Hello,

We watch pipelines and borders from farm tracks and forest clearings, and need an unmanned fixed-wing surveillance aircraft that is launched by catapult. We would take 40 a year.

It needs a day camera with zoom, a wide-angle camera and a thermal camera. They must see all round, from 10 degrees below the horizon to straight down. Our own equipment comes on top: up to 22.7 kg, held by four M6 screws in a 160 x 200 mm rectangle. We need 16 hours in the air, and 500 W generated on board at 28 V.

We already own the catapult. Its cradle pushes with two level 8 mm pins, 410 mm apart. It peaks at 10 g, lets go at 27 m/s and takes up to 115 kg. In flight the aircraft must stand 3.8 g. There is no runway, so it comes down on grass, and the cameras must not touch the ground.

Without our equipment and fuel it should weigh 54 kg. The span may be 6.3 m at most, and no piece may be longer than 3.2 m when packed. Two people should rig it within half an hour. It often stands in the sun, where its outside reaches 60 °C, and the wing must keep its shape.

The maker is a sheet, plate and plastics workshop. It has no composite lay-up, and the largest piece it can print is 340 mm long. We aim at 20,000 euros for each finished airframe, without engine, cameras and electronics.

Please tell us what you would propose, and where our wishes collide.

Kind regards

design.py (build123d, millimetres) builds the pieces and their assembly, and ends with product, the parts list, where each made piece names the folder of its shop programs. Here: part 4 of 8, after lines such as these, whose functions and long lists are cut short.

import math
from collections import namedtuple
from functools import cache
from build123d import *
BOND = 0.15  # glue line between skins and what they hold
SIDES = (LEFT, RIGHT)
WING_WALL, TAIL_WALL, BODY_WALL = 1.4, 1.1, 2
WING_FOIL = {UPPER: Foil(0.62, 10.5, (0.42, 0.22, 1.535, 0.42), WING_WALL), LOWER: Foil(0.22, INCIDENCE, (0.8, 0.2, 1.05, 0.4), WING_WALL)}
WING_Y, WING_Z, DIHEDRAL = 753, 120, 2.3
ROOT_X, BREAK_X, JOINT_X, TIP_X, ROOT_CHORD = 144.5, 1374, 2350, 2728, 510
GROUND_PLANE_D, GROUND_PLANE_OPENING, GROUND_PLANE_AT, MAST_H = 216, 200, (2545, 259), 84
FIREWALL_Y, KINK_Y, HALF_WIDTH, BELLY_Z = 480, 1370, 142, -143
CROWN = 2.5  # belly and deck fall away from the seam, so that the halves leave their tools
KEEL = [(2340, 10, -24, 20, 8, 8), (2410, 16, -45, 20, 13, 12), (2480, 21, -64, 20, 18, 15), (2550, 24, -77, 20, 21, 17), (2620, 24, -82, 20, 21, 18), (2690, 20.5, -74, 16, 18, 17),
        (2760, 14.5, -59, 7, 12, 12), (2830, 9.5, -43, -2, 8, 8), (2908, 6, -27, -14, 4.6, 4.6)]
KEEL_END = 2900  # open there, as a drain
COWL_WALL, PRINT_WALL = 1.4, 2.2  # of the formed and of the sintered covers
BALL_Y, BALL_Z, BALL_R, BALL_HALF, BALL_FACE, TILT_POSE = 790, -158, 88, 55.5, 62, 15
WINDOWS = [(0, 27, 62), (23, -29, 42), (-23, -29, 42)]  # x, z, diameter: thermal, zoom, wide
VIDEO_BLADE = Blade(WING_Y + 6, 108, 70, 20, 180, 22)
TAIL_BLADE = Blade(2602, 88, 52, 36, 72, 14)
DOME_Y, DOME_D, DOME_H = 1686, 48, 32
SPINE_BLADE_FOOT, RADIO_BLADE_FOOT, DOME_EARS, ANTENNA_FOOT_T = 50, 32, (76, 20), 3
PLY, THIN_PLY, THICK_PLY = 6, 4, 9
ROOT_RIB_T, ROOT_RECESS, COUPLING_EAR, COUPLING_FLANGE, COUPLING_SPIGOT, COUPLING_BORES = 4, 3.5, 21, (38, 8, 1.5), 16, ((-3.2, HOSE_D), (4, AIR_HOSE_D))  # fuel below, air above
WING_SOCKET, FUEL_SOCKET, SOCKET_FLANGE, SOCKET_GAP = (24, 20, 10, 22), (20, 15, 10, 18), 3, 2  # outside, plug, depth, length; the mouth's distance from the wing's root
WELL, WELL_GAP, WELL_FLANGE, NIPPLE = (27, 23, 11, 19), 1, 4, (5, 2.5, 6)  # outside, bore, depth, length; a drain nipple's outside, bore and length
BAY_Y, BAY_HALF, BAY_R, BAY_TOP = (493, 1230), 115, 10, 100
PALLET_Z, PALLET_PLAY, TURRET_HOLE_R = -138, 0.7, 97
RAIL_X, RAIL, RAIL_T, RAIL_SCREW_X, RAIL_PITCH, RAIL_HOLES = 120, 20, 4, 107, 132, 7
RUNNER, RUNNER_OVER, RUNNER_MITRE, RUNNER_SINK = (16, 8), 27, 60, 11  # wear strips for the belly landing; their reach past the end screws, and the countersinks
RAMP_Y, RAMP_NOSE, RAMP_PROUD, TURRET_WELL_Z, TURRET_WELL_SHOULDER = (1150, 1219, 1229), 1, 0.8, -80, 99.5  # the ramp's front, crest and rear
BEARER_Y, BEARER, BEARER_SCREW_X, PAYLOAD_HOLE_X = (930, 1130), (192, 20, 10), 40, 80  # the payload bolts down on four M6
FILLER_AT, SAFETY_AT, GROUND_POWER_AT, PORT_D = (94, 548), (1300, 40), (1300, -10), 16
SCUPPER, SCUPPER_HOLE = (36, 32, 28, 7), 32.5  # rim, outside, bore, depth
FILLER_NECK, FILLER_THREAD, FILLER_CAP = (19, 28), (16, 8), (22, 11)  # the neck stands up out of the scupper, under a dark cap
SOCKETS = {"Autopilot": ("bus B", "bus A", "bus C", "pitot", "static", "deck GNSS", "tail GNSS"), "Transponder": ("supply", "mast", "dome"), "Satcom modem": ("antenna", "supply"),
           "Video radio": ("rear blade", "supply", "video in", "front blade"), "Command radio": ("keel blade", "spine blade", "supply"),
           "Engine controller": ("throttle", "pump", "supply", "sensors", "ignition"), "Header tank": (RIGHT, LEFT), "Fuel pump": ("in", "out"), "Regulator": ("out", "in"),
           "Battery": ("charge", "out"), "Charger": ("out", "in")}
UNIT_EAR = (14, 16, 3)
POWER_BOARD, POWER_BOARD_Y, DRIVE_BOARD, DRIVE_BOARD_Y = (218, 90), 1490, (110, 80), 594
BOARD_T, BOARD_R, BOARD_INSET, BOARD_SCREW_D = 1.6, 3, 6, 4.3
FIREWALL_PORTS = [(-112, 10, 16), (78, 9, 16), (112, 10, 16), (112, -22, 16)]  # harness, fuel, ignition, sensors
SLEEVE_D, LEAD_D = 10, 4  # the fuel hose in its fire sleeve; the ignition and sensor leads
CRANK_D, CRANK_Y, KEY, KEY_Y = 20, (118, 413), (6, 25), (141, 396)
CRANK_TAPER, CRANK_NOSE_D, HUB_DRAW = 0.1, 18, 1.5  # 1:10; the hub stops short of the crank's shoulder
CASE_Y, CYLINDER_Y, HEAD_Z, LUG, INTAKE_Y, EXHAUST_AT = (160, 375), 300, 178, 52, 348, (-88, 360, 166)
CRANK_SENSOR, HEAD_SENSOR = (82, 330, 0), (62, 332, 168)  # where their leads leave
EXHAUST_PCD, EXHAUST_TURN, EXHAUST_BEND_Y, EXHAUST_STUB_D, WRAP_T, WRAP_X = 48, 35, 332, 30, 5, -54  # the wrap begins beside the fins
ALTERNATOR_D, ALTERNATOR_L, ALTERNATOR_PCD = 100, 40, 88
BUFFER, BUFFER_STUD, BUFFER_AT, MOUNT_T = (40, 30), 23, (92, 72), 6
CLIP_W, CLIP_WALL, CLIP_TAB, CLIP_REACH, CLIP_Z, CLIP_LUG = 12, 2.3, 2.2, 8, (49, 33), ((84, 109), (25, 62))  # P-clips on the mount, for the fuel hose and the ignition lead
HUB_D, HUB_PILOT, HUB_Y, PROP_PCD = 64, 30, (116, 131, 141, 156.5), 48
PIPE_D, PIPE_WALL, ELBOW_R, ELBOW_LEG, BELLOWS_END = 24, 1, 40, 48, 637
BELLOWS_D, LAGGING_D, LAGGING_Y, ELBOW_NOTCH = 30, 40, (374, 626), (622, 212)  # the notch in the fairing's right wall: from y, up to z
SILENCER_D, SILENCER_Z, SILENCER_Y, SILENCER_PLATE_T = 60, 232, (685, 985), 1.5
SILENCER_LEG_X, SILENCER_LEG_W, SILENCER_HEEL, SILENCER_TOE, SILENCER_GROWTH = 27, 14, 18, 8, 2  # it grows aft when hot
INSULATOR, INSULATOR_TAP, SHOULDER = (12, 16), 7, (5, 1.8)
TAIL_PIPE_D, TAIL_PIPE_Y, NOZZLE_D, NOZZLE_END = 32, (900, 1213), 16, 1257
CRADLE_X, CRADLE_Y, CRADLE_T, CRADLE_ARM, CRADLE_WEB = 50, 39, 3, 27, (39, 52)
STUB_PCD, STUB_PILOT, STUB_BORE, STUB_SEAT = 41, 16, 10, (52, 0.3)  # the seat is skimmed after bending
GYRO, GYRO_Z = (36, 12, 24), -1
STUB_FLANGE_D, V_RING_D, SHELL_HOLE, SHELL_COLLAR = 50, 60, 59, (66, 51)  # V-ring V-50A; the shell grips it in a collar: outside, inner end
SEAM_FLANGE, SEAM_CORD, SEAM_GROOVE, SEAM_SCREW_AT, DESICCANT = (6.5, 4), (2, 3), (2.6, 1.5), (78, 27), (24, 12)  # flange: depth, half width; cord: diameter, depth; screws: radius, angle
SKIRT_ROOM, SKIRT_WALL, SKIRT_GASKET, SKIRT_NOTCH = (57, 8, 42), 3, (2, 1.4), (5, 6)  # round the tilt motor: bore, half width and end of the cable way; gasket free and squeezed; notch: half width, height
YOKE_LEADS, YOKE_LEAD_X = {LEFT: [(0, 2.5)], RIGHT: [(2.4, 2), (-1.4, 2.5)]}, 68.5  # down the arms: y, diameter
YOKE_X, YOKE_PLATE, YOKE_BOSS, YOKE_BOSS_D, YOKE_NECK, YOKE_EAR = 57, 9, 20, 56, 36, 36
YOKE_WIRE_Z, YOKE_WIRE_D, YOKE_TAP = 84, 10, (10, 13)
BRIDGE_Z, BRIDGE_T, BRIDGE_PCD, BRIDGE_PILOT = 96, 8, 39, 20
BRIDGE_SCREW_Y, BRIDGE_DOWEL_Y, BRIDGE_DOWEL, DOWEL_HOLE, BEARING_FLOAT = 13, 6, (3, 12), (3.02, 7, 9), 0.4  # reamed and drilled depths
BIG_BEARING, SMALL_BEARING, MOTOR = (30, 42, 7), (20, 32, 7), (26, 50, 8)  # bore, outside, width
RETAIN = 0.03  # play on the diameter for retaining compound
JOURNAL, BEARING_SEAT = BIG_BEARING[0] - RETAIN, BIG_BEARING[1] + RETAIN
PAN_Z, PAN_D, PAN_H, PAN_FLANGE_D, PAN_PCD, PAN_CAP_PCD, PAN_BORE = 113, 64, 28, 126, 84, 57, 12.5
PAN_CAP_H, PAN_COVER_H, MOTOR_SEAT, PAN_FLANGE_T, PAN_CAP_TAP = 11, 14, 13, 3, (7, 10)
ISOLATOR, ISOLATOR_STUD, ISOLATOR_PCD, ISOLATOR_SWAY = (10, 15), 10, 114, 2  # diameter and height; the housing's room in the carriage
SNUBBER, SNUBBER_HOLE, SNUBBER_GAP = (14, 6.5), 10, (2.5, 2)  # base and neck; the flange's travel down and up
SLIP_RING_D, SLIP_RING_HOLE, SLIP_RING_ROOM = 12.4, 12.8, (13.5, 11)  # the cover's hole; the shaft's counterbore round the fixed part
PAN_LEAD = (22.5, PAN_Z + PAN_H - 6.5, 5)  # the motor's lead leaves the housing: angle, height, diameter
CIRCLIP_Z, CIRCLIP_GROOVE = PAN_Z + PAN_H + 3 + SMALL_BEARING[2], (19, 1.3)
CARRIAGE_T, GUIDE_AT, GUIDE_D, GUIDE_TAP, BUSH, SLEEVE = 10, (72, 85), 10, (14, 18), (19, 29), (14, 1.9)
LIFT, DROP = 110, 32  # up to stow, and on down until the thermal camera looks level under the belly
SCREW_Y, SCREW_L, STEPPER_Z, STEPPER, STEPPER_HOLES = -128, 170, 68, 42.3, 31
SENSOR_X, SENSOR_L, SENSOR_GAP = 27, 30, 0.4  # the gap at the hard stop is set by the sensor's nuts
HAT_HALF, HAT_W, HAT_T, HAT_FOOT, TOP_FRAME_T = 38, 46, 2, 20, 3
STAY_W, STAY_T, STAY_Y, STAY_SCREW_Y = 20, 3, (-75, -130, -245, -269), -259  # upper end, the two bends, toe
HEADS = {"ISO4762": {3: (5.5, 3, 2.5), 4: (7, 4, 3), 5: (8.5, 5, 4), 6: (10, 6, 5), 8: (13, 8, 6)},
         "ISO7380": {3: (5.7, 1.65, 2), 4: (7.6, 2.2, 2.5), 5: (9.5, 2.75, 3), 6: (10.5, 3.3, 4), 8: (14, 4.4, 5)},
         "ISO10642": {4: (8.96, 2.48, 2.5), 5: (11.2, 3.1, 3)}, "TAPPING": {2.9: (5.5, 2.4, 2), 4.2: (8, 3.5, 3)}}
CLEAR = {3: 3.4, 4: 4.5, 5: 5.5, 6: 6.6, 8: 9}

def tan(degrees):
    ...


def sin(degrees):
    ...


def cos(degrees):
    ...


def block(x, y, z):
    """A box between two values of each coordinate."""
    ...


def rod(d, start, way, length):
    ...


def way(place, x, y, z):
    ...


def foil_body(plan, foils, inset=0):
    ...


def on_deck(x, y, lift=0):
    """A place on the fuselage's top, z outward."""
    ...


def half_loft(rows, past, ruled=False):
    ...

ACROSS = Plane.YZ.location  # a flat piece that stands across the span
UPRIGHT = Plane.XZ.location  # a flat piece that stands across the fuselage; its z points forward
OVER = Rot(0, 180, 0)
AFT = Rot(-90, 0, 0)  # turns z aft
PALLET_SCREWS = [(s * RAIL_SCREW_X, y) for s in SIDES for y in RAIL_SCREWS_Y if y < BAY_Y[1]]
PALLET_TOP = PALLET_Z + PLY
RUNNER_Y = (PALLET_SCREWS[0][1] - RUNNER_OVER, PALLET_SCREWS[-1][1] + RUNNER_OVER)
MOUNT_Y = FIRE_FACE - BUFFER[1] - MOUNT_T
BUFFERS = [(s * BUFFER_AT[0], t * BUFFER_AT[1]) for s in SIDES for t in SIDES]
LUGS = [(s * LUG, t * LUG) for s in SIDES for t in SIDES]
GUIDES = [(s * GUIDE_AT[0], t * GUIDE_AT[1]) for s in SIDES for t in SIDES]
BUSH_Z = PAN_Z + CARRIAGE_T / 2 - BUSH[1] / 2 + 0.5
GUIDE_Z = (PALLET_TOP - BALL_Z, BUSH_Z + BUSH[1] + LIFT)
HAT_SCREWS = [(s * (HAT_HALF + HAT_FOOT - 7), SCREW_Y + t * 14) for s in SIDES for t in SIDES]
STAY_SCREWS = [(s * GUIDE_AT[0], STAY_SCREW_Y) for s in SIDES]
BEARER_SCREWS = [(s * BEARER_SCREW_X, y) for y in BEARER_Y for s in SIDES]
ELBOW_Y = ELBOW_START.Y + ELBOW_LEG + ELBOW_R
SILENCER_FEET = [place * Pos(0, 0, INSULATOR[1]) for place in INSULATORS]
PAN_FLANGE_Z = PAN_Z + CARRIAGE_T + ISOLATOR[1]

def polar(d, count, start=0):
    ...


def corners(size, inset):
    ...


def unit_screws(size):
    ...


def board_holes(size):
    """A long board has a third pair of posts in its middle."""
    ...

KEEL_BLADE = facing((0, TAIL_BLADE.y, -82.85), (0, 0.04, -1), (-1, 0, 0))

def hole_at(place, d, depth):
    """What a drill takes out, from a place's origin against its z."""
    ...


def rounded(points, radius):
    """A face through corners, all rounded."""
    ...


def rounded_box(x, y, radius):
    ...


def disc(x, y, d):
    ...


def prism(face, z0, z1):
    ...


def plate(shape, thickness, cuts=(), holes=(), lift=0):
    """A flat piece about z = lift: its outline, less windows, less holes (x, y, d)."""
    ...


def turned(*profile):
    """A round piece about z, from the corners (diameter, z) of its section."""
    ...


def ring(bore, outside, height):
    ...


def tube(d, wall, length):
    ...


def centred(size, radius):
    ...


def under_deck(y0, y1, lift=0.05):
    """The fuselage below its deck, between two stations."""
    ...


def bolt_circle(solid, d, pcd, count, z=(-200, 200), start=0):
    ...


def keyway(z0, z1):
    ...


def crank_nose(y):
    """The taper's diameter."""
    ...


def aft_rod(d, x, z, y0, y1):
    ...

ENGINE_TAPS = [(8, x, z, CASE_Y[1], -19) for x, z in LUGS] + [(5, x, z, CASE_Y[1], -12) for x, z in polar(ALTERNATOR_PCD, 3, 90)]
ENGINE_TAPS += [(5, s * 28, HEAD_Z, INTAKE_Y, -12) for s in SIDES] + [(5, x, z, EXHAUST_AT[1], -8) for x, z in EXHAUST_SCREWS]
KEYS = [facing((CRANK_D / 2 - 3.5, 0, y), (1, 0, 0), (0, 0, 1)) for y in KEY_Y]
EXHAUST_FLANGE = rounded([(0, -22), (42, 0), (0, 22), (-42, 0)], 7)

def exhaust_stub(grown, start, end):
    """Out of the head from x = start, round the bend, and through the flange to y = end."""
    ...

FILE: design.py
def make_engine():
    """Crankcase, sump, finned cylinder and head, with the intake face and the exhaust stub facing aft, and the crank and head sensors on the left."""
    (y0, y1), (ex, ey, ez) = CASE_Y, EXHAUST_AT
    with BuildPart() as part:
        add(turned((0, y0), (48, y0), (58, y0 + 36), (120, y0 + 66), (136, y0 + 80), (136, y1), (0, y1)).moved(AFT))
        add(prism(rounded_box((-46, 46), (272, y1 - 10), 16), -92, 0))
        add([aft_rod(22, x, z, y1 - 26, y1) for x, z in LUGS] + [rod(70, (0, CYLINDER_Y, 0), (0, 0, 1), 200)])
        add([prism(centred((104, 100), 24).moved(Pos(0, CYLINDER_Y)), z, z + 2.5) for z in range(82, 204, 9)])
        add([prism(centred((80, 76), 14).moved(Pos(0, CYLINDER_Y)), 158, 204), prism(centred((58, 68), 14).moved(Pos(0, CYLINDER_Y)), 204, 220)])
        add([block((-36, 36), (CYLINDER_Y, INTAKE_Y), (HEAD_Z - 18, HEAD_Z + 18)), rod(13, (30, CYLINDER_Y + 20, HEAD_Z + 8), (1, 0, 0), 52), rod(22, (30, CYLINDER_Y + 20, HEAD_Z + 8), (1, 0, 0), 28)])
        add(exhaust_stub(0, 0, ey))
        add([rod(12, CRANK_SENSOR, (-1, 0, 0), 20), rod(6, HEAD_SENSOR, (-1, 0, 0), 30)])
        add(block((-36, 36), (INTAKE_Y, INTAKE_Y + 10), (HEAD_Z - 22, HEAD_Z + 30)), mode=Mode.SUBTRACT)
        add([aft_rod(25.06, 0, 0, y0, y1), aft_rod(22, ex, ez, ey - 30, ey), aft_rod(26, 0, HEAD_Z, INTAKE_Y - 25, INTAKE_Y)], mode=Mode.SUBTRACT)
        add([aft_rod(d, x, z, y + deep, y) for d, x, z, y, deep in ENGINE_TAPS], mode=Mode.SUBTRACT)
    return part.part


def make_crankshaft():
    """About z, which runs aft."""
    (y0, y1), shoulder, rear = CRANK_Y, HUB_Y[3] + HUB_DRAW, CASE_Y[1] + 2
    with BuildPart() as part:
        add(turned((0, y0 + 24), (8, y0 + 24), (8, y0), (CRANK_NOSE_D - 2, y0), (crank_nose(y0 + 1), y0 + 1), (crank_nose(shoulder), shoulder), (28, shoulder), (28, CASE_Y[0] - 0.1), (25, CASE_Y[0] - 0.1), (25, CASE_Y[1] + 0.1), (28, CASE_Y[1] + 0.1), (28, rear), (CRANK_D, rear), (CRANK_D, y1), (8, y1), (8, y1 - 22), (0, y1 - 22)))
        add([prism(centred((KEY[1] + 0.02, KEY[0] + 0.02), KEY[0] / 2), 0, KEY[0]).moved(place) for place in KEYS], mode=Mode.SUBTRACT)
    return part.part


def make_crank_key():
    with BuildPart() as key:  # DIN 6885 A
        with BuildSketch():
            SlotOverall(KEY[1], KEY[0])
        extrude(amount=KEY[0])
        chamfer(key.faces().sort_by(Axis.Z)[0].edges() + key.faces().sort_by(Axis.Z)[-1].edges(), 0.3)
    return key.part


def make_alternator_stator():
    with BuildPart() as part:
        add(bolt_circle(ring(70, ALTERNATOR_D, ALTERNATOR_L), CLEAR[5], ALTERNATOR_PCD, 3, start=-90))
        add([ring(ALTERNATOR_D - 4, ALTERNATOR_D + 1, 3).moved(Pos(0, 0, z)) for z in range(6, ALTERNATOR_L - 6, 6)], mode=Mode.SUBTRACT)
    return part.part


def make_alternator_rotor():
    with BuildPart() as part:
        add(ring(CRANK_D + 0.02, 69, ALTERNATOR_L - 2))
        add(keyway(0, ALTERNATOR_L), mode=Mode.SUBTRACT)
    return part.part


THROTTLE_Y, THROTTLE_POSE = INTAKE_Y + 24, 30


def make_throttle_body():
    """With its servo above the butterfly, the injector and the air filter."""
    with BuildPart() as part:
        add([prism(centred((72, 36), 8), -INTAKE_Y - 6, -INTAKE_Y).moved(UPRIGHT * Pos(0, HEAD_Z)), aft_rod(34, 0, HEAD_Z, INTAKE_Y, INTAKE_Y + 44), aft_rod(42, 0, HEAD_Z, INTAKE_Y + 44, INTAKE_Y + 82)])
        add([prism(centred((36, 30), 4).moved(Pos(0, THROTTLE_Y + 1)), HEAD_Z + 14, HEAD_Z + 44), rod(12, (0, INTAKE_Y + 13, HEAD_Z), (0, 0, -1), 38)])
        add([aft_rod(26, 0, HEAD_Z, INTAKE_Y, INTAKE_Y + 80), rod(5.05, (0, THROTTLE_Y, HEAD_Z - 16), (0, 0, 1), 50), *[aft_rod(CLEAR[5], s * 28, HEAD_Z, INTAKE_Y, INTAKE_Y + 6) for s in SIDES]], mode=Mode.SUBTRACT)
    return part.part


def make_throttle_butterfly():
    with BuildPart() as part:
        Cylinder(12.8, 1.2, rotation=(90, 0, 0))
        add(rod(5, (0, 0, -15.95), (0, 0, 1), 49.9))
    return part.part


CLIP_SCREWS = [(FIREWALL_PORTS[1][0] + SLEEVE_D / 2 + CLIP_REACH, CLIP_Z[0]), (FIREWALL_PORTS[2][0] - LEAD_D / 2 - CLIP_REACH, CLIP_Z[1])]


def make_engine_mount():
    x, z = (v + BUFFER[0] / 2 for v in BUFFER_AT)
    edge = [(x, z), (BUFFER_AT[0] - 18, z), (LUG - 8, LUG + 14), (8 - LUG, LUG + 14), (18 - BUFFER_AT[0], z), (-x, z), (-x, BUFFER_AT[1] - 18), (-LUG - 16, LUG - 16)]
    edge = [*edge, *[(u, -v) for u, v in edge[::-1]], (LUG + 16, 16 - LUG), (LUG + 16, LUG - 16)]
    edge = [*edge[:-2], (x, 18 - BUFFER_AT[1]), *edge[-2:], (x, BUFFER_AT[1] - 18)]
    return plate((rounded(edge, 10) + rounded_box(*CLIP_LUG, 4)).face(), MOUNT_T, holes=[(0, 0, 96), *[(u, v, CLEAR[8]) for u, v in BUFFERS + LUGS], *[(u, v, 5) for u, v in CLIP_SCREWS]])


def make_engine_post():
    length = MOUNT_Y - CASE_Y[1]
    return turned((CLEAR[8], 0), (17, 0), (18, 0.5), (18, length - 0.5), (17, length), (CLEAR[8], length))


def rubber_buffer(size, thread, stud):
    """It stands on z = 0, with a stud at each end."""
    d, h = size
    half = [(0, -stud), (0.8 * thread, -stud), (thread, 0.1 * thread - stud), (thread, 0), (d, 0)]
    return turned(*half, *[(w, h - z) for w, z in half[::-1]])


def make_exhaust_bellows():
    """About z, which runs aft from its flange."""
    length = BELLOWS_END - EXHAUST_AT[1]
    folds = [p for z in range(32, length - 24, 24) for p in ((26, z), (BELLOWS_D, z + 4), (BELLOWS_D, z + 14), (26, z + 18))]
    with BuildPart() as part:
        add(turned((22, 0), (28, 0), (28, 26), *folds, (28, length - 14), (28, length), (PIPE_D + 0.2, length), (PIPE_D + 0.2, length - 10), (22, length - 10)))
        add(plate(EXHAUST_FLANGE, 4, holes=[(0, 0, 22), *[(x, y, CLEAR[5]) for x, y in polar(EXHAUST_PCD, 2)]], lift=2))
    return part.part


def make_exhaust_lagging():
    """A silica sleeve, pinched by its binding wire. It keeps the pipe's outside under 200 C."""
    length = LAGGING_Y[1] - LAGGING_Y[0]
    waists = [p for z in range(22, length - 12, 24) for p in ((LAGGING_D, z - 4), (LAGGING_D - 3, z), (LAGGING_D, z + 4))]
    return turned((BELLOWS_D, 0), (LAGGING_D, 0), *waists, (LAGGING_D, length), (BELLOWS_D, length))


def make_exhaust_wrap():
    """Silica tape, foil outward, wound over the stub, its flange and the screws as far as the sleeve. No bare exhaust faces the hood or the cowl."""
    (x, y, z), end = EXHAUST_AT, LAGGING_Y[0]
    with BuildPart() as part:
        add(exhaust_stub(WRAP_T, WRAP_X, end))
        add([*exhaust_stub(0, 0, end - WRAP_T), aft_rod(BELLOWS_D, x, z, y, end)], mode=Mode.SUBTRACT)
    return part.part


def make_exhaust_clamp():
    with BuildPart() as part:
        add([ring(28, 29.6, 9), block((-7, 7), (14.2, 21), (0, 9)), rod(7, (-11, 17.6, 4.5), (1, 0, 0), 4)])
    return part.part


def make_exhaust_elbow():
    with BuildPart() as part:
        with BuildLine():
            FilletPolyline((0, 0), (0, ELBOW_LEG + ELBOW_R), (ELBOW_LEG + ELBOW_R, ELBOW_LEG + ELBOW_R), radius=ELBOW_R)
        with BuildSketch(Plane.XZ):
            Circle(PIPE_D / 2)
            Circle(PIPE_D / 2 - PIPE_WALL, mode=Mode.SUBTRACT)
        sweep()
    return part.part


def make_silencer_shell():
    with BuildPart() as part:
        add(tube(SILENCER_D, PIPE_WALL, SILENCER_Y[1] - SILENCER_Y[0]))
        add(rod(PIPE_D + 0.2, (0, 0, ELBOW_Y - SILENCER_Y[0]), (-1, 0, 0), SILENCER_D), mode=Mode.SUBTRACT)
    return part.part


def silencer_legs(end):
    """For each leg of an end plate: a frame on its foot, square to the crowned deck, and its middle line there as (y, z): top, corner, toe."""
    t, legs = SILENCER_PLATE_T, []
    for s, foot in zip(SIDES, SILENCER_FEET[1 + end:]):
        frame = Pos(foot.position) * Rot(0, s * CROWN, 0)
        up = way(frame.inverse() * foot, 0, 0, 1)
        y, run = SILENCER_Y[end > 0] + end * t / 2 - foot.position.Y, Vector(up.Z, -up.Y)
        toe = Vector(up.Y, up.Z) * t / 2 + run * end * SILENCER_TOE
        legs.append((frame, (y, SILENCER_Z - foot.position.Z), (y, toe.Y + (y - toe.X) * run.Y / run.X), (toe.X, toe.Y)))
    return legs


def foot_hole(end):
    """About its screw, y aft. The rear feet slide on shoulder screws."""
    d = SHOULDER[0] + 0.3
    return rounded_box((-d / 2, d / 2), (-d / 2 - SILENCER_GROWTH - 0.5, d / 2 + 0.5), d / 2 - 0.1) if end > 0 else disc(0, 0, CLEAR[4])


def silencer_plate(end):
    t, y = SILENCER_PLATE_T, SILENCER_Y[end > 0] + end * SILENCER_PLATE_T / 2
    with BuildPart() as part:
        add(aft_rod(SILENCER_D + 2, 0, SILENCER_Z, y - t / 2, y + t / 2))
        for (frame, *line), foot in zip(silencer_legs(end), SILENCER_FEET[1 + end:]):
            with BuildSketch(Plane(frame * ACROSS)):
                with BuildLine():
                    FilletPolyline(*line, radius=1.5 * t)
                trace(line_width=t)
            extrude(amount=SILENCER_LEG_W / 2, both=True)
            add(prism(foot_hole(end), -1, t + 1).moved(foot), mode=Mode.SUBTRACT)
        if end > 0:
            add(aft_rod(TAIL_PIPE_D + 0.3, 0, SILENCER_Z, y - t, y + t), mode=Mode.SUBTRACT)
    return part.part


def make_insulator():
    d, high = INSULATOR
    half = [(0, INSULATOR_TAP), (4, INSULATOR_TAP), (4, 0), (d, 0)]
    return turned(*half, *[(w, high - z) for w, z in half[::-1]])


def make_shoulder_screw():
    """Its shoulder stands on z = 0."""
    d, high = SHOULDER
    with BuildPart() as part:
        add(turned((0, -5), (3.2, -5), (4, -4.6), (4, 0), (d, 0), (d, high), (9, high), (9, high + 3), (0, high + 3)))
        with BuildSketch(Plane.XY.offset(high + 3)):
            RegularPolygon(1.25, 6, major_radius=False)
        extrude(amount=-2, mode=Mode.SUBTRACT)
    return part.part


def make_silencer_front():
    return silencer_plate(-1)


def make_silencer_rear():
    return silencer_plate(1)


def make_tail_pipe():
    return tube(TAIL_PIPE_D, PIPE_WALL, TAIL_PIPE_Y[1] - TAIL_PIPE_Y[0])


def make_exhaust_nozzle():
    length, plug = NOZZLE_END - TAIL_PIPE_Y[1], TAIL_PIPE_D - 2 * PIPE_WALL - 0.1
    return turned((NOZZLE_D - 2, -4), (plug - 1, -4), (plug, -3.5), (plug, 0), (TAIL_PIPE_D, 0), (TAIL_PIPE_D, 2), (NOZZLE_D + 1, 8), (NOZZLE_D + 1, length), (NOZZLE_D - 2, length))


# ---------------------------------------------------------------- pallet and lift


def pallet_sinks():
    """Countersunk from below: x, y, thread."""
    return [(x, y, 4) for x, y in BEARER_SCREWS] + [(x, BALL_Y + y, 5) for x, y in GUIDES] + [(x, BALL_Y + y, 4) for x, y in HAT_SCREWS + STAY_SCREWS]


def make_pallet():
    edge = rounded_box((PALLET_PLAY - BAY_HALF, BAY_HALF - PALLET_PLAY), (BAY_Y[0] + PALLET_PLAY, BAY_Y[1] - PALLET_PLAY), BAY_R)
    holes = [(0, BALL_Y, 2 * TURRET_HOLE_R), *[(x, y, CLEAR[4]) for x, y in PALLET_SCREWS], *[(x, y, CLEAR[m]) for x, y, m in pallet_sinks()]]
    with BuildPart() as part:
        add(plate(edge, PLY, holes=holes))
        for x, y, m in pallet_sinks():
            head = HEADS["ISO10642"][m][0] / 2
            add(Solid.make_cone(head, 1, head - 1, Plane((x, y, -PLY / 2))), mode=Mode.SUBTRACT)
    return part.part


def make_runner():
    """The aircraft lands on these two, which lie under the rails and 3 below the belly's crown. They come off with the pallet's screws. z = 0 is the sole."""
    (wide, high), (front, rear), r = RUNNER, RUNNER_Y, RUNNER_SINK / 2
    slope = high * tan(RUNNER_MITRE)
    with BuildPart() as part:
        with BuildSketch(Plane.YZ):
            Polygon((front + slope, 0), (rear - slope, 0), (rear, high), (front, high), align=None)
        extrude(amount=wide / 2, both=True)
        with Locations(*[Pos(0, y) * OVER for x, y in PALLET_SCREWS if x > 0]):
            CounterSinkHole(CLEAR[4] / 2, r, high, 90)
    return part.part


def make_belly_ramp():
    """Under the pallet's tail. It leads the ground over the belly's edge behind the bay, which lies in its lee."""
    half, (front, crest, rear), low = RAIL_SCREW_X - RUNNER[0] / 2 - 0.2, RAMP_Y, BELLY_Z - RAMP_PROUD
    with BuildPart() as part:
        with BuildSketch(Plane.YZ):
            Polygon((front, PALLET_Z), (front, PALLET_Z - RAMP_NOSE), (crest, low), (rear, low), (rear, PALLET_Z), align=None)
        extrude(amount=half, both=True)
        with BuildSketch(Plane.XZ.offset(-rear)):
            Polygon((-half, PALLET_Z), (-half, low + half * tan(CROWN)), (0, low), (half, low + half * tan(CROWN)), (half, PALLET_Z), align=None)
        extrude(amount=rear - front, mode=Mode.INTERSECT)
    return part.part


def make_turret_well():
    """Lines the pallet's hole and stands round the stowed ball, so that soil and spray fall back out, away from the lift and its board."""
    outside, shoulder = 2 * (TURRET_HOLE_R - BOND), 2 * TURRET_WELL_SHOULDER
    bore = outside - 2 * PRINT_WALL
    return turned((bore + 2, PALLET_Z), (outside, PALLET_Z), (outside, PALLET_TOP), (shoulder, PALLET_TOP), (shoulder, PALLET_TOP + 2), (outside, PALLET_TOP + 2), (outside, TURRET_WELL_Z), (bore, TURRET_WELL_Z), (bore, PALLET_Z + 2))


def make_payload_bearer():
    """Bonded and screwed across the pallet, behind the turret."""
    return plate(centred(BEARER, 0), BEARER[2], holes=[(s * x, 0, d) for s in SIDES for x, d in ((BEARER_SCREW_X, 4), (PAYLOAD_HOLE_X, 6))])


def make_guide_rod():
    length = GUIDE_Z[1] - GUIDE_Z[0]
    half = [(0, GUIDE_TAP[1]), (4.2, GUIDE_TAP[1]), (4.2, GUIDE_TAP[0]), (5, GUIDE_TAP[0]), (5, 0), (GUIDE_D - 1, 0), (GUIDE_D, 0.5)]
    return turned(*half, *[(d, length - z) for d, z in half[::-1]])


def make_stop_sleeve():
    """Held at the foot of its guide rod by retaining compound."""
    return tube(*SLEEVE, BUSH_Z - DROP - GUIDE_Z[0])


def lift_outline(front):
    x, y = (v + 16 for v in GUIDE_AT)
    return rounded([(x, y), (-x, y), (-x, -y), (-40, front), (40, front), (x, -y)], 14)


def make_top_frame():
    window = rounded_box((-GUIDE_AT[0] + 4, GUIDE_AT[0] - 4), (-GUIDE_AT[1] - 8, GUIDE_AT[1]), 26)
    return plate(lift_outline(SCREW_Y - 16), TOP_FRAME_T, [window], [(SENSOR_X, SCREW_Y, 5.2), *[(x, y, CLEAR[5]) for x, y in GUIDES]])


def stay_line():
    """The middle line of a stay, as (y, z), from the top frame down to the pallet."""
    return list(zip(STAY_Y, 2 * [GUIDE_Z[1] + TOP_FRAME_T + STAY_T / 2] + 2 * [GUIDE_Z[0] + STAY_T / 2]))


def make_lift_stay():
    """Braces the guide rods against the catapult's push and the landing's pull."""
    with BuildPart() as part:
        with BuildSketch(Plane.YZ):
            with BuildLine():
                FilletPolyline(*stay_line(), radius=1.5 * STAY_T)
            trace(line_width=STAY_T)
        extrude(amount=STAY_W / 2, both=True)
        add([rod(CLEAR[m], (0, y, z), (0, 0, 1), STAY_T) for m, y, z in ((5, -GUIDE_AT[1], GUIDE_Z[1] + TOP_FRAME_T), (4, STAY_SCREW_Y, GUIDE_Z[0]))], mode=Mode.SUBTRACT)
    return part.part


HOUSING_SCREWS, ISOLATORS = polar(PAN_PCD, 4, 45), polar(ISOLATOR_PCD, 4, 45)
LEAD_NUT_SCREWS = [(0, SCREW_Y + s * 8) for s in SIDES]


def make_carriage():
    windows = [rounded([(s * 46, 22), (s * 46, -22), (s * 78, -68), (s * 78, 68)][::s], 5) for s in SIDES] + [rounded([(20, 47), (58, 91), (-58, 91), (-20, 47)], 5), rounded([(-20, -47), (-52, -88), (-28, -106), (28, -106), (52, -88), (20, -47)], 5)]
    holes = [(x, y, d) for points, d in ((GUIDES, BUSH[0]), (HOUSING_SCREWS + ISOLATORS, 4), (LEAD_NUT_SCREWS, CLEAR[3])) for x, y in points]
    return plate(lift_outline(SCREW_Y - 16), CARRIAGE_T, windows, [(0, 0, PAN_D + 2 * ISOLATOR_SWAY), (0, SCREW_Y, 10.5), *holes])


HAT_HOLES = [(0, 0, 22.2), (SENSOR_X, 0, 5.2), *[(x, y, CLEAR[3]) for x, y in corners((STEPPER_HOLES,) * 2, 0)]]


def make_motor_stand():
    """A bent hat; the motor hangs under its top. z = 0 is the motor's flange."""
    t, floor = HAT_T, GUIDE_Z[0] - STEPPER_Z
    side = [(HAT_HALF + HAT_FOOT, floor + t / 2), (HAT_HALF - t / 2, floor + t / 2), (HAT_HALF - t / 2, t / 2)]
    with BuildPart() as part:
        with BuildSketch(Plane.XZ):
            with BuildLine():
                FilletPolyline(*side, *[(-x, z) for x, z in side[::-1]], radius=1.5 * t)
            trace(line_width=t)
        extrude(amount=HAT_W / 2, both=True)
        add([rod(d, (x, y, 0), (0, 0, 1), t) for x, y, d in HAT_HOLES] + [rod(CLEAR[4], (x, y - SCREW_Y, floor), (0, 0, 1), t) for x, y in HAT_SCREWS], mode=Mode.SUBTRACT)
    return part.part


def make_lift_motor():
    with BuildPart() as part:  # NEMA 17
        Box(STEPPER, STEPPER, 40, align=(Align.CENTER, Align.CENTER, Align.MAX))
        chamfer(part.edges().filter_by(Axis.Z), 4.5)
        Cylinder(11, 2, align=(Align.CENTER, Align.CENTER, Align.MIN))
        add([rod(8.06, (0, 0, -7), (0, 0, 1), 9), *[rod(3, (x, y, -4.5), (0, 0, 1), 4.5) for x, y, _ in HAT_HOLES[2:]]], mode=Mode.SUBTRACT)
    return part.part


def make_lead_screw():
    return turned((0, -6.95), (8, -6.95), (8, SCREW_L - 1), (6.4, SCREW_L), (0, SCREW_L))


def make_lead_nut():
    return bolt_circle(turned((8.1, -5), (10.2, -5), (10.2, -3.5), (22, -3.5), (22, 0), (10.2, 0), (10.2, 10), (8.1, 10)), 3, 16, 2, start=90)


def make_limit_switch():
    """z = 0 is its sensing face; it looks along z."""
    return turned((0, -SENSOR_L), (5, -SENSOR_L), (5, -0.3), (4.4, 0), (0, 0))


# ---------------------------------------------------------------- turret


def make_pan_shaft():
    z0, z1, seat, top = BRIDGE_Z + BRIDGE_T, PAN_Z, PAN_Z + MOTOR_SEAT, PAN_Z + PAN_H + 3
    (groove, width), clip, end = CIRCLIP_GROOVE, CIRCLIP_Z, top + 16
    outside = [(19, z0 - 4), (19.96, z0 - 3.5), (19.96, z0), (48, z0), (48, z1 - 3), (33, z1 - 3), (33, z1), (JOURNAL, z1), (JOURNAL, z1 + 7), (29, z1 + 7.5), (29, seat), (25.96, seat), (25.96, seat + 8), (23, seat + 9.5), (23, top)]
    outside += [(19.96, top), (19.96, clip), (groove, clip), (groove, clip + width), (19.96, clip + width), (19.96, end - 0.5), (19, end)]
    room, deep = SLIP_RING_ROOM
    return bolt_circle(turned((PAN_BORE, z0 - 4), *outside, (room, end), (room, end - deep), (PAN_BORE, end - deep - 0.3)), 3, BRIDGE_PCD, 4, (z0, z1 - 3), 45)


def make_pan_housing():
    z0, z1, flange, seat = PAN_Z, PAN_Z + PAN_H, PAN_FLANGE_Z, PAN_Z + MOTOR_SEAT
    bore = [(51, z1), (50.05, z1 - 0.5), (50.05, seat), (47, seat), (47, z0 + 8.5), (39, z0 + 8.5), (39, z0 + 7), (BEARING_SEAT, z0 + 7), (BEARING_SEAT, z0 + 0.5), (43, z0)]
    blank = turned(*bore, (PAN_D - 1, z0), (PAN_D, z0 + 0.5), (PAN_D, flange), (PAN_FLANGE_D, flange), (PAN_FLANGE_D, z1))
    blank = bolt_circle(bolt_circle(blank, SNUBBER_HOLE, PAN_PCD, 4, start=45), CLEAR[4], ISOLATOR_PCD, 4, start=45)
    blank = bolt_circle(blank, 2.5, PAN_CAP_PCD, 4, (z1 - PAN_CAP_TAP[1], z1))
    with BuildPart() as part:
        add(bolt_circle(blank, 3, PAN_CAP_PCD, 4, (z1 - PAN_CAP_TAP[0], z1)))
        add(rod(PAN_LEAD[2], (0, 0, PAN_LEAD[1]), (cos(PAN_LEAD[0]), sin(PAN_LEAD[0]), 0), PAN_D), mode=Mode.SUBTRACT)
    return part.part


def make_isolator():
    """Four of 7 N/mm carry the turret's 2.5 kg at 17 Hz, half of the engine's slowest firing in flight; they sag 0.9 under it."""
    return rubber_buffer(ISOLATOR, 4, ISOLATOR_STUD)


SNUBBER_H = ISOLATOR[1] + PAN_FLANGE_T + SNUBBER_GAP[1]


def make_snubber_post():
    """Stands free in the housing's flange, and catches it at launch and landing: by its base, its neck and the washer on its top."""
    (base, neck), shoulder = SNUBBER, ISOLATOR[1] - SNUBBER_GAP[0]
    return turned((4.2, 0), (base, 0), (base, shoulder), (neck, shoulder), (neck, SNUBBER_H - 0.3), (neck - 0.6, SNUBBER_H), (4.2, SNUBBER_H))


def make_pan_cap():
    z0 = PAN_Z + PAN_H
    z1 = z0 + PAN_CAP_H
    return bolt_circle(turned((29, z0 - 2.5), (49, z0 - 2.5), (50, z0 - 2), (50, z0), (PAN_D, z0), (PAN_D, z1), (33, z1), (SMALL_BEARING[1] + RETAIN, z1 - 0.5), (SMALL_BEARING[1] + RETAIN, z0 + 3), (29, z0 + 3)), CLEAR[3], PAN_CAP_PCD, 4)


def make_pan_cover():
    z0 = PAN_Z + PAN_H + PAN_CAP_H
    z1 = z0 + PAN_COVER_H
    with BuildPart() as part:
        add(bolt_circle(turned((44.2, z0), (PAN_D, z0), (PAN_D, z1), (SLIP_RING_HOLE + 1.6, z1), (SLIP_RING_HOLE, z1 - 0.8), (SLIP_RING_HOLE, z1 - 3), (38, z1 - 3), (38, z0 + 7), (44.2, z0 + 7)), CLEAR[3], PAN_CAP_PCD, 4))
        add(rod(5, (12, 12, z0), (0, 0, 1), PAN_COVER_H), mode=Mode.SUBTRACT)
    return part.part


def make_slip_ring_body():
    return turned((0, -16), (SLIP_RING_D, -16), (SLIP_RING_D, 0), (24, 0), (24, 2), (0, 2))


def make_slip_ring_rotor():
    return turned((0, -24), (SLIP_RING_D - 1, -24), (SLIP_RING_D, -23.5), (SLIP_RING_D, -16.05), (0, -16.05))


def make_motor_stator():
    """Its stack stands on z = 0; the eighteen coils reach past both ends."""
    _, d, h = MOTOR
    with BuildPart() as part:
        add(turned((37, -3), (45, -3), (45, 0), (d, 0), (d, h), (45, h), (45, h + 3), (37, h + 3), (37, h), (35, h), (35, 0), (37, 0)))
        with Locations((0, 0, -2), (0, 0, h + 2)):
            with PolarLocations(20.5, 18):
                Box(6, 0.8, 3, mode=Mode.SUBTRACT)
    return part.part


def make_motor_rotor():
    """Twenty magnets on a steel ring."""
    with BuildPart() as part:
        add(ring(MOTOR[0], 33.8, MOTOR[2]))
        with PolarLocations(16.9, 20):
            Box(4, 0.5, 3 * MOTOR[2], mode=Mode.SUBTRACT)
    return part.part


def make_yoke_bridge():
    half = YOKE_X + YOKE_PLATE
    holes = [(0, 0, BRIDGE_PILOT), *[(x, y, CLEAR[3]) for x, y in polar(BRIDGE_PCD, 4, 45)], *[(x, y, CLEAR[4]) for x, y in BRIDGE_SCREWS], *[(x, y, DOWEL_HOLE[0]) for x, y in BRIDGE_DOWELS]]
    return plate(rounded([(half, -18), (half, 18), (0, 28), (-half, 18), (-half, -18), (0, -28)], 4), BRIDGE_T, holes=holes)


BRIDGE_SCREWS, BRIDGE_DOWELS = ([(s * (YOKE_X + YOKE_PLATE / 2), t * y) for s in SIDES for t in SIDES] for y in (BRIDGE_SCREW_Y, BRIDGE_DOWEL_Y))


def yoke_outline():
    neck, ear = YOKE_NECK / 2, YOKE_EAR + 6
    return rounded([(neck, BRIDGE_Z), (-neck, BRIDGE_Z), (-neck, 34), (-ear, 8), (-ear, -8), (-neck, -32), (neck, -32), (ear, -8), (ear, 8), (neck, 34)], 0)


def yoke_edge():
    face = yoke_outline()
    return face.fillet_2d(8, [v for v in face.vertices() if v.Y < BRIDGE_Z])


YOKE_BORES = [(BEARING_SEAT, 0, BIG_BEARING[2] + BEARING_FLOAT), (39, 0, YOKE_BOSS), (47, 8.5, YOKE_BOSS), (50.05, 12, YOKE_BOSS)]  # diameter, from, to


def make_yoke_arm():
    """z runs outward along the tilt axis, y up. Two dowels bring its seat in line with the other's; the bearing is bonded where the stub sets it."""
    with BuildPart() as part:
        add(prism(yoke_edge(), 0, YOKE_PLATE))
        Cylinder(YOKE_BOSS_D / 2, YOKE_BOSS, align=(Align.CENTER, Align.CENTER, Align.MIN))
        add([rod(d, (0, 0, a), (0, 0, 1), b - a) for d, a, b in YOKE_BORES], mode=Mode.SUBTRACT)
        add([rod(3, (s * YOKE_EAR, 0, 0), (0, 0, 1), YOKE_PLATE) for s in SIDES] + [rod(YOKE_WIRE_D, (0, YOKE_WIRE_Z, 0), (0, 0, 1), YOKE_PLATE)], mode=Mode.SUBTRACT)
        add([rod(d, (y, BRIDGE_Z, YOKE_PLATE / 2), (0, -1, 0), deep) for _, y in BRIDGE_SCREWS[:2] for d, deep in zip((4, 3.3), YOKE_TAP)], mode=Mode.SUBTRACT)
        add([rod(d, (y, BRIDGE_Z, YOKE_PLATE / 2), (0, -1, 0), deep) for _, y in BRIDGE_DOWELS[:2] for d, deep in zip((DOWEL_HOLE[0], 2.9), DOWEL_HOLE[1:])], mode=Mode.SUBTRACT)
        add(Solid.make_cone(BEARING_SEAT / 2 + 0.3, BEARING_SEAT / 2 - 0.7, 1), mode=Mode.SUBTRACT)
    return part.part


def keyhole(grown):
    """The dry room in a cheek: round the motor or encoder, and up to the grommet."""
    d, half, end = SKIRT_ROOM
    return (disc(0, 0, d + 2 * grown) + rounded_box((-half - grown, half + grown), (0, end + grown), 1 + grown)).face()


def skirt_notch(grown=0):
    (half, high), end = SKIRT_NOTCH, SKIRT_ROOM[2]
    return block((-half - grown / 4, half + grown / 4), (end, end + SKIRT_WALL), (YOKE_X + YOKE_PLATE, YOKE_X + YOKE_PLATE + high + grown))


def make_yoke_cheek():
    """Carries the ball's curve over the yoke's arm; z runs outward from the ball's centre. Its skirt presses a gasket on the arm, all round the motor."""
    flat, arm = BALL_R - 2, YOKE_X + YOKE_PLATE
    with BuildPart() as part:
        Sphere(BALL_R, rotation=(0, 0, 90))
        add(block((-99, 99), (-99, 99), (YOKE_X, flat)), mode=Mode.INTERSECT)
        room = Solid.make_sphere(BALL_R - 2, angle1=-90) & block((-99, 99), (-99, 99), (0, flat - 2))
        skirt = prism((keyhole(SKIRT_WALL) - keyhole(0)).face(), arm + SKIRT_GASKET[1], BALL_R)
        add(room - [skirt, *(rod(9.4, (s * YOKE_EAR, 0, arm), (0, 0, 1), 30) for s in SIDES)], mode=Mode.SUBTRACT)
        add([block((-YOKE_NECK / 2 - 0.3, YOKE_NECK / 2 + 0.3), (30, 99), (YOKE_X, arm + 0.3)), skirt_notch()], mode=Mode.SUBTRACT)
        add(block((-4.5, 4.5), (SKIRT_ROOM[2] + SKIRT_WALL, 99), (YOKE_X, arm + 5)), mode=Mode.SUBTRACT)
        for s in SIDES:
            add([rod(CLEAR[3], (s * YOKE_EAR, 0, YOKE_X), (0, 0, 1), 30), rod(6.4, (s * YOKE_EAR, 0, arm + 4), (0, 0, 1), 30)], mode=Mode.SUBTRACT)
    return part.part


def make_cheek_gasket():
    """Its ends butt on the grommet."""
    arm = YOKE_X + YOKE_PLATE
    with BuildPart() as part:
        add(prism((keyhole(SKIRT_WALL - 0.3) - keyhole(0.3)).face(), arm, arm + SKIRT_GASKET[0]))
        add(skirt_notch(), mode=Mode.SUBTRACT)
    return part.part


def cheek_grommet(hand):
    """Slit, so that it closes round the leads; the cheek's notch squeezes it."""
    with BuildPart() as part:
        add(skirt_notch(0.8))
        add([aft_rod(d, hand * y, YOKE_LEAD_X, 0, BALL_R) for y, d in YOKE_LEADS[hand]], mode=Mode.SUBTRACT)
    return part.part


def make_tilt_seal():
    """V-ring V-50A. It is stretched over the stub's flange and gripped by the shell; its greased lip runs on the yoke's arm."""
    back, bore = CRADLE_X + STUB_SEAT[1], STUB_FLANGE_D - 1.2
    lip = [(bore + 3, back + 4), (bore + 3, back + 4.4), (SHELL_HOLE - 1.2, YOKE_X - 0.4), (SHELL_HOLE - 2.6, YOKE_X + 0.3), (bore, back + 4.7)]
    return turned((bore, back), (V_RING_D, back), (V_RING_D, back + 4), *lip)


def make_tilt_stub():
    """z runs outward from the ball's centre."""
    z0, z1, seat, end = CRADLE_X, YOKE_X, YOKE_X + 12, YOKE_X + YOKE_BOSS
    outside = [(STUB_PILOT - 1, z0 - CRADLE_T), (STUB_PILOT - 0.04, z0 - 2.5), (STUB_PILOT - 0.04, z0), (STUB_FLANGE_D, z0), (STUB_FLANGE_D, z0 + 4), (33, z0 + 4), (33, z1), (JOURNAL, z1), (JOURNAL, z1 + 7), (29, z1 + 7.5), (29, seat), (25.96, seat), (25.96, end - 0.5), (25, end)]
    return bolt_circle(turned((STUB_BORE, z0 - CRADLE_T), *outside, (STUB_BORE, end)), CLEAR[3], STUB_PCD, 3, start=90)


CAMERA_SCREWS = [(x + s * 10, z) for x, z, _ in WINDOWS for s in SIDES]
SHELL_SCREWS = [(s * 26, 0) for s in SIDES]
SEAM_SCREWS = [(s * SEAM_SCREW_AT[0] * sin(SEAM_SCREW_AT[1]), t * SEAM_SCREW_AT[0] * cos(SEAM_SCREW_AT[1])) for s in SIDES for t in SIDES]

def make_camera_cradle():
    """A bent U; the cameras stand on its back, the tilt stubs on seats that are milled parallel on its arms."""
    t, x, y = CRADLE_T, CRADLE_X + STUB_SEAT[1] - CRADLE_T / 2, CRADLE_Y - CRADLE_T / 2
    with BuildPart() as part:
        with BuildSketch():
            with BuildLine():
                FilletPolyline((x, -CRADLE_ARM), (x, y), (-x, y), (-x, -CRADLE_ARM), radius=1.5 * t)
            trace(line_width=t)
        extrude(amount=CRADLE_ARM, both=True)
        add(prism(centred([2 * v for v in CRADLE_WEB], 8), -CRADLE_Y, t - CRADLE_Y).moved(UPRIGHT))
        add([aft_rod(d, u, v, CRADLE_Y - t, CRADLE_Y) for d, holes in ((CLEAR[3], CAMERA_SCREWS), (3, SHELL_SCREWS)) for u, v in holes], mode=Mode.SUBTRACT)
        add([rod(d, (-CRADLE_X, u, v), (1, 0, 0), 2 * CRADLE_X) for d, holes in ((STUB_PILOT, [(0, 0)]), (3, polar(STUB_PCD, 3, 90))) for u, v in holes], mode=Mode.SUBTRACT)
        add([rod(STUB_SEAT[0], (s * CRADLE_X, 0, 0), (s, 0, 0), 1) for s in SIDES], mode=Mode.SUBTRACT)
    return part.part


def make_gyro_module():
    """It stands on z = 0, on the cradle's back between the cameras."""
    return plate(centred(GYRO, 1.5), GYRO[2], lift=GYRO[2] / 2)


def seam_section(inset):
    """The ball's outline at its seam, as (x, z), inset."""
    face = (disc(0, 0, 2 * (BALL_R - inset)) & centred((2 * (BALL_HALF - inset), 2 * BALL_R), 0)).face()
    return face.fillet_2d(10 - inset, face.vertices())


def ball_shell(end):
    """The front (-1) or rear (1) half of the ball. Both have a flange at the seam; the rear one's is grooved for the cords, and its screws go in with sealant."""
    t, front, (flange, wide), (groove, deep) = PRINT_WALL, end < 0, SEAM_FLANGE, SEAM_GROOVE
    reach = BALL_FACE if front else BALL_R + 1
    with BuildPart() as part:
        Sphere(BALL_R, rotation=(0, 90, 0))
        add(block((-BALL_HALF, BALL_HALF), (0, end * reach), (-99, 99)), mode=Mode.INTERSECT)
        room = Solid.make_sphere(BALL_R - t, Plane.YZ, angle1=-90) & block((t - BALL_HALF, BALL_HALF - t), (-end, end * (reach - 4 * front)), (-99, 99))
        bosses = [aft_rod(10, x, z, -60, 60) for x, z in SEAM_SCREWS] + [aft_rod(11, x, z, CRADLE_Y, BALL_R) for x, z in SHELL_SCREWS]
        bosses += [rod(SHELL_COLLAR[0], (s * SHELL_COLLAR[1], 0, 0), (s, 0, 0), 10) for s in SIDES] + [plate(disc(0, 0, 2 * BALL_R), 2 * wide, [seam_section(flange)]).moved(UPRIGHT)]
        for boss in bosses:
            room -= boss
        add([room, rod(SHELL_HOLE, (-60, 0, 0), (1, 0, 0), 120)], mode=Mode.SUBTRACT)
        if front:
            add([aft_rod(2.3, x, z, -12, 0) for x, z in SEAM_SCREWS], mode=Mode.SUBTRACT)
            add([r for x, z, d in WINDOWS for r in (aft_rod(d + 0.2, x, z, -BALL_FACE, 2 - BALL_FACE), aft_rod(d - 5, x, z, -BALL_FACE, -40))], mode=Mode.SUBTRACT)
        else:
            add(plate(seam_section(SEAM_CORD[1] - groove / 2), 2 * deep, [seam_section(SEAM_CORD[1] + groove / 2)]).moved(UPRIGHT), mode=Mode.SUBTRACT)
            add([r for y, holes in ((0, SEAM_SCREWS), (CRADLE_Y, SHELL_SCREWS)) for x, z in holes for r in (aft_rod(CLEAR[3], x, z, y, y + 4), aft_rod(6.4, x, z, y + 4, BALL_R))], mode=Mode.SUBTRACT)
    return part.part


def make_seam_cord():
    """Half of the seam, from one V-ring to the other, about z = 0. The front shell squeezes it by a quarter."""
    d, inset = SEAM_CORD
    path = Wire((seam_section(inset).outer_wire() & block((-BALL_R, BALL_R), (V_RING_D / 2 - 0.1, BALL_R), (-1, 1))).edges())
    with BuildPart() as part:
        with BuildSketch(Plane(path @ 0, z_dir=path % 0)):
            Circle(d / 2)
        sweep(path=path)
    return part.part


def make_front_ball_shell():
    return ball_shell(-1)


def make_rear_ball_shell():
    return ball_shell(1)


def camera(width, body, lens):
    """z = 0 is its back, and it looks along z."""
    with BuildPart() as part:
        add(prism(centred((width, 42), 4), 0, body))
        add(turned((0, body), (lens - 8, body), (lens, body + 12), (lens, 90), (lens - 6, 90), (lens - 6, 88), (0, 89.5)))
        add([rod(3, (s * 10, 0, 0), (0, 0, 1), 7) for s in SIDES], mode=Mode.SUBTRACT)
    return part.part


# ---------------------------------------------------------------- boards, units, antennas and standard parts


def bare_board(size):
    return plate(centred(size, BOARD_R), BOARD_T, holes=[(x, y, BOARD_SCREW_D) for x, y in board_holes(size)], lift=BOARD_T / 2)


def make_power_board():
    return bare_board(POWER_BOARD)


def make_drive_board():
    return bare_board(DRIVE_BOARD)


def unit_sockets(name):
    """Evenly spaced on a unit's top; the battery's stand on its side, clear of the lift."""
    (long, wide, high), names = UNIT_SIZES[name], SOCKETS[name]
    face = Pos(0, wide / 2, high / 2) * AFT if name == "Battery" else Pos(0, 0, high)
    return {lead: face * Pos((long - 24) * (k / (len(names) - 1) - 0.5)) for k, lead in enumerate(names)}


def unit(name, fins=False):
    """A sealed box that stands on z = 0, with an ear for an M4 screw at each end and a keyed socket for each lead."""
    size = UNIT_SIZES[name]
    with BuildPart() as part:
        add(prism(centred(size, 5), 0, size[2]))
        if name == "Battery":
            chamfer(part.edges().group_by(Axis.Z)[0], 3)
        add(plate(centred((size[0] + 2 * UNIT_EAR[0], UNIT_EAR[1]), 4), UNIT_EAR[2], holes=[(x, y, CLEAR[4]) for x, y in unit_screws(size)], lift=UNIT_EAR[2] / 2))
        if fins:
            with Locations((0, 0, size[2])):
                with GridLocations(6, 0, int(size[0] - 50) // 6, 1):
                    Box(3, size[1], 12, mode=Mode.SUBTRACT)
        add([turned((0, 0), (14, 0), (14, 6), (11, 6), (11, 1), (0, 1)).moved(place) for place in unit_sockets(name).values()])
    return part.part


def blade(sizes, foot=0):
    """A blade antenna that stands on z = 0, its leading edge at the origin. foot: the width of a drop-shaped flange."""
    with BuildPart() as part:
        for z, start, chord in ((0, 0, sizes.root), (0.2 * sizes.height, 0.4 * sizes.sweep, 0.6 * sizes.root + 0.4 * sizes.tip), (sizes.height, sizes.sweep, sizes.tip)):
            with BuildSketch(Plane.XY.offset(z)):
                with Locations((0, start + chord / 2)):
                    Ellipse(chord / 2, sizes.thick / 2 * chord / sizes.root, rotation=90)
        loft(ruled=True)
        if foot:
            with BuildSketch():
                with Locations((0, foot / 2 - 3)):
                    Circle(foot / 2)
                Polygon((-0.47 * foot, 0.65 * foot - 3), (0.47 * foot, 0.65 * foot - 3), (5, sizes.root + 3), (-5, sizes.root + 3), align=None)
            extrude(amount=ANTENNA_FOOT_T)
    return part.part


def pod(size, radius):
    """A flat antenna."""
    with BuildPart() as part:
        add(prism(centred(size, radius), 0, size[2]))
        fillet(part.edges().group_by(Axis.Z)[-1], 4)
    return part.part


def deck_pod(y, size, radius):
    """A flat antenna on a gasket that follows the deck."""
    with BuildPart() as part:
        add(pod((*size[:2], size[2] + 3), radius).moved(on_deck(0, y, -3)))
        add(under_deck(y - size[1] / 2 - 5, y + size[1] / 2 + 5, 0.12), mode=Mode.SUBTRACT)
    return part.part


def make_keel_antenna():
    """A blade on a gasket that follows the keel."""
    keel = half_loft(KEEL, 5).moved(Pos(0, 0, -0.1)) & block((0, 50), (KEEL[0][0], KEEL_END), (-99, 0))
    with BuildPart() as part:
        add(blade(TAIL_BLADE).moved(KEEL_BLADE))
        extrude(part.faces().filter_by(GeomType.PLANE).sort_by(Axis.Z)[-1], 9)
        add([keel, keel.mirror(Plane.YZ)], mode=Mode.SUBTRACT)
    return part.part


def make_video_antenna():
    """A blade on a gasket that follows the wing's nose, in the wing's own frame."""
    with BuildPart() as part:
        add(blade(VIDEO_BLADE).moved(Pos(0, VIDEO_BLADE.y - WING_Y, -1) * OVER))
        add(foil_body([(x, 0, ROOT_CHORD) for x in (-50, 50)], WING_FOIL, -0.1), mode=Mode.SUBTRACT)
    return part.part


def make_belly_dome():
    with BuildPart() as part:
        Cylinder(DOME_D / 2, DOME_H, align=(Align.CENTER, Align.CENTER, Align.MIN))
        fillet(part.edges().group_by(Axis.Z)[-1], DOME_D / 2 - 3)
        with BuildSketch():
            SlotOverall(*DOME_EARS)
        extrude(amount=ANTENNA_FOOT_T)
    return part.part


def make_mast():
    with BuildPart() as part:
        add(turned((0, 0), (16, 0), (16, 4), (7, 10), (7, MAST_H - 8), (0, MAST_H - 8)))
        with Locations((0, 0, MAST_H - 7)):
            Sphere(7)
    return part.part


def fitting(body, flange, out, inside):
    """A socket, coupling or filler: its collar stands on z = 0, its body passes the wall below."""
    return turned((0, -inside), (body, -inside), (body, 0), (flange, 0), (flange, out - 1), (flange - 2, out), (0, out))


def receptacle(outside, plug, deep, length):
    """The fixed half of a coupling that mates blind; its insert floats. z runs in from its mouth."""
    return turned((outside, 0), (outside, length), (0, length), (0, deep), (plug + 0.2, deep), (plug + 0.2, 0.8), (plug + 1.8, 0))


def wall_flange(place, outside, reach):
    """On a fitting that lies along the wing, it is bonded flat inside the fuselage's wall."""
    inside = round(place.position.X - HALF_WIDTH + BODY_WALL + 0.1, 2)
    return ring(outside - 1, outside + 2 * reach, 2).moved(Rot(-DIHEDRAL, 0, 0) * Pos(0, 0, inside))


def make_wing_socket():
    with BuildPart() as part:
        add([receptacle(*WING_SOCKET), wall_flange(WING_SOCKETS[0], WING_SOCKET[0], SOCKET_FLANGE)])
    return part.part


def twin_bores(z0, z1):
    return [rod(d, (0, y, z0), (0, 0, 1), z1 - z0) for y, d in COUPLING_BORES]


def make_fuel_socket():
    with BuildPart() as part:
        add(receptacle(*FUEL_SOCKET))
        add(twin_bores(0, FUEL_SOCKET[3]), mode=Mode.SUBTRACT)
    return part.part


WELL_DRAIN = Pos(0, -WELL[0] / 2 - NIPPLE[2], WELL[2] - NIPPLE[0] / 2) * UPRIGHT  # the nipple's end, z outward


def make_fuel_well():
    """Lines the wall round a fuel socket, and drains what a coupling drips. Nylon bears petrol. z runs in from its lip."""
    outside, bore, deep, length = WELL
    seat = FUEL_SOCKET[0] + 0.2
    with BuildPart() as part:
        add([turned((bore + 1, 0), (outside, 0), (outside, length), (seat, length), (seat, deep), (bore, deep), (bore, 0.5)), wall_flange(FUEL_WELLS[0], outside, WELL_FLANGE), hole_at(WELL_DRAIN, NIPPLE[0], NIPPLE[2] + 1)])
        add(hole_at(WELL_DRAIN, NIPPLE[1], NIPPLE[2] + 4), mode=Mode.SUBTRACT)
    return part.part


SCUPPER_DRAIN = Pos(SCUPPER[2] / 2 - 2, 0, -SCUPPER[3] - 3 - NIPPLE[2]) * OVER  # on its low, outboard side


def make_scupper():
    """A drained cup in the deck, in whose floor the filler stands. Its rim lies on z = 0."""
    rim, outside, bore, deep = SCUPPER
    with BuildPart() as part:
        add(turned((bore, 1.5), (rim - 1, 1.5), (rim, 1), (rim, 0), (outside, 0), (outside, -deep - 3), (PORT_D + 0.2, -deep - 3), (PORT_D + 0.2, -deep), (bore, -deep)))
        add(hole_at(SCUPPER_DRAIN, NIPPLE[0], NIPPLE[2] + 1))
        add(hole_at(SCUPPER_DRAIN, NIPPLE[1], NIPPLE[2] + 4), mode=Mode.SUBTRACT)
    return part.part


def make_fuel_filler():
    """It stands on the scupper's floor, at z = 0."""
    (d, high), (thread, length) = FILLER_NECK, FILLER_THREAD
    return turned((0, -12), (PORT_D, -12), (PORT_D, 0), (d, 0), (d, high), (thread, high), (thread, high + length), (0, high + length))


def make_filler_cap():
    (d, high), (thread, length) = FILLER_CAP, FILLER_THREAD
    return turned((thread, 0), (d, 0), (d, high - 1.5), (d - 3, high), (0, high), (0, length + 1), (thread, length + 1))
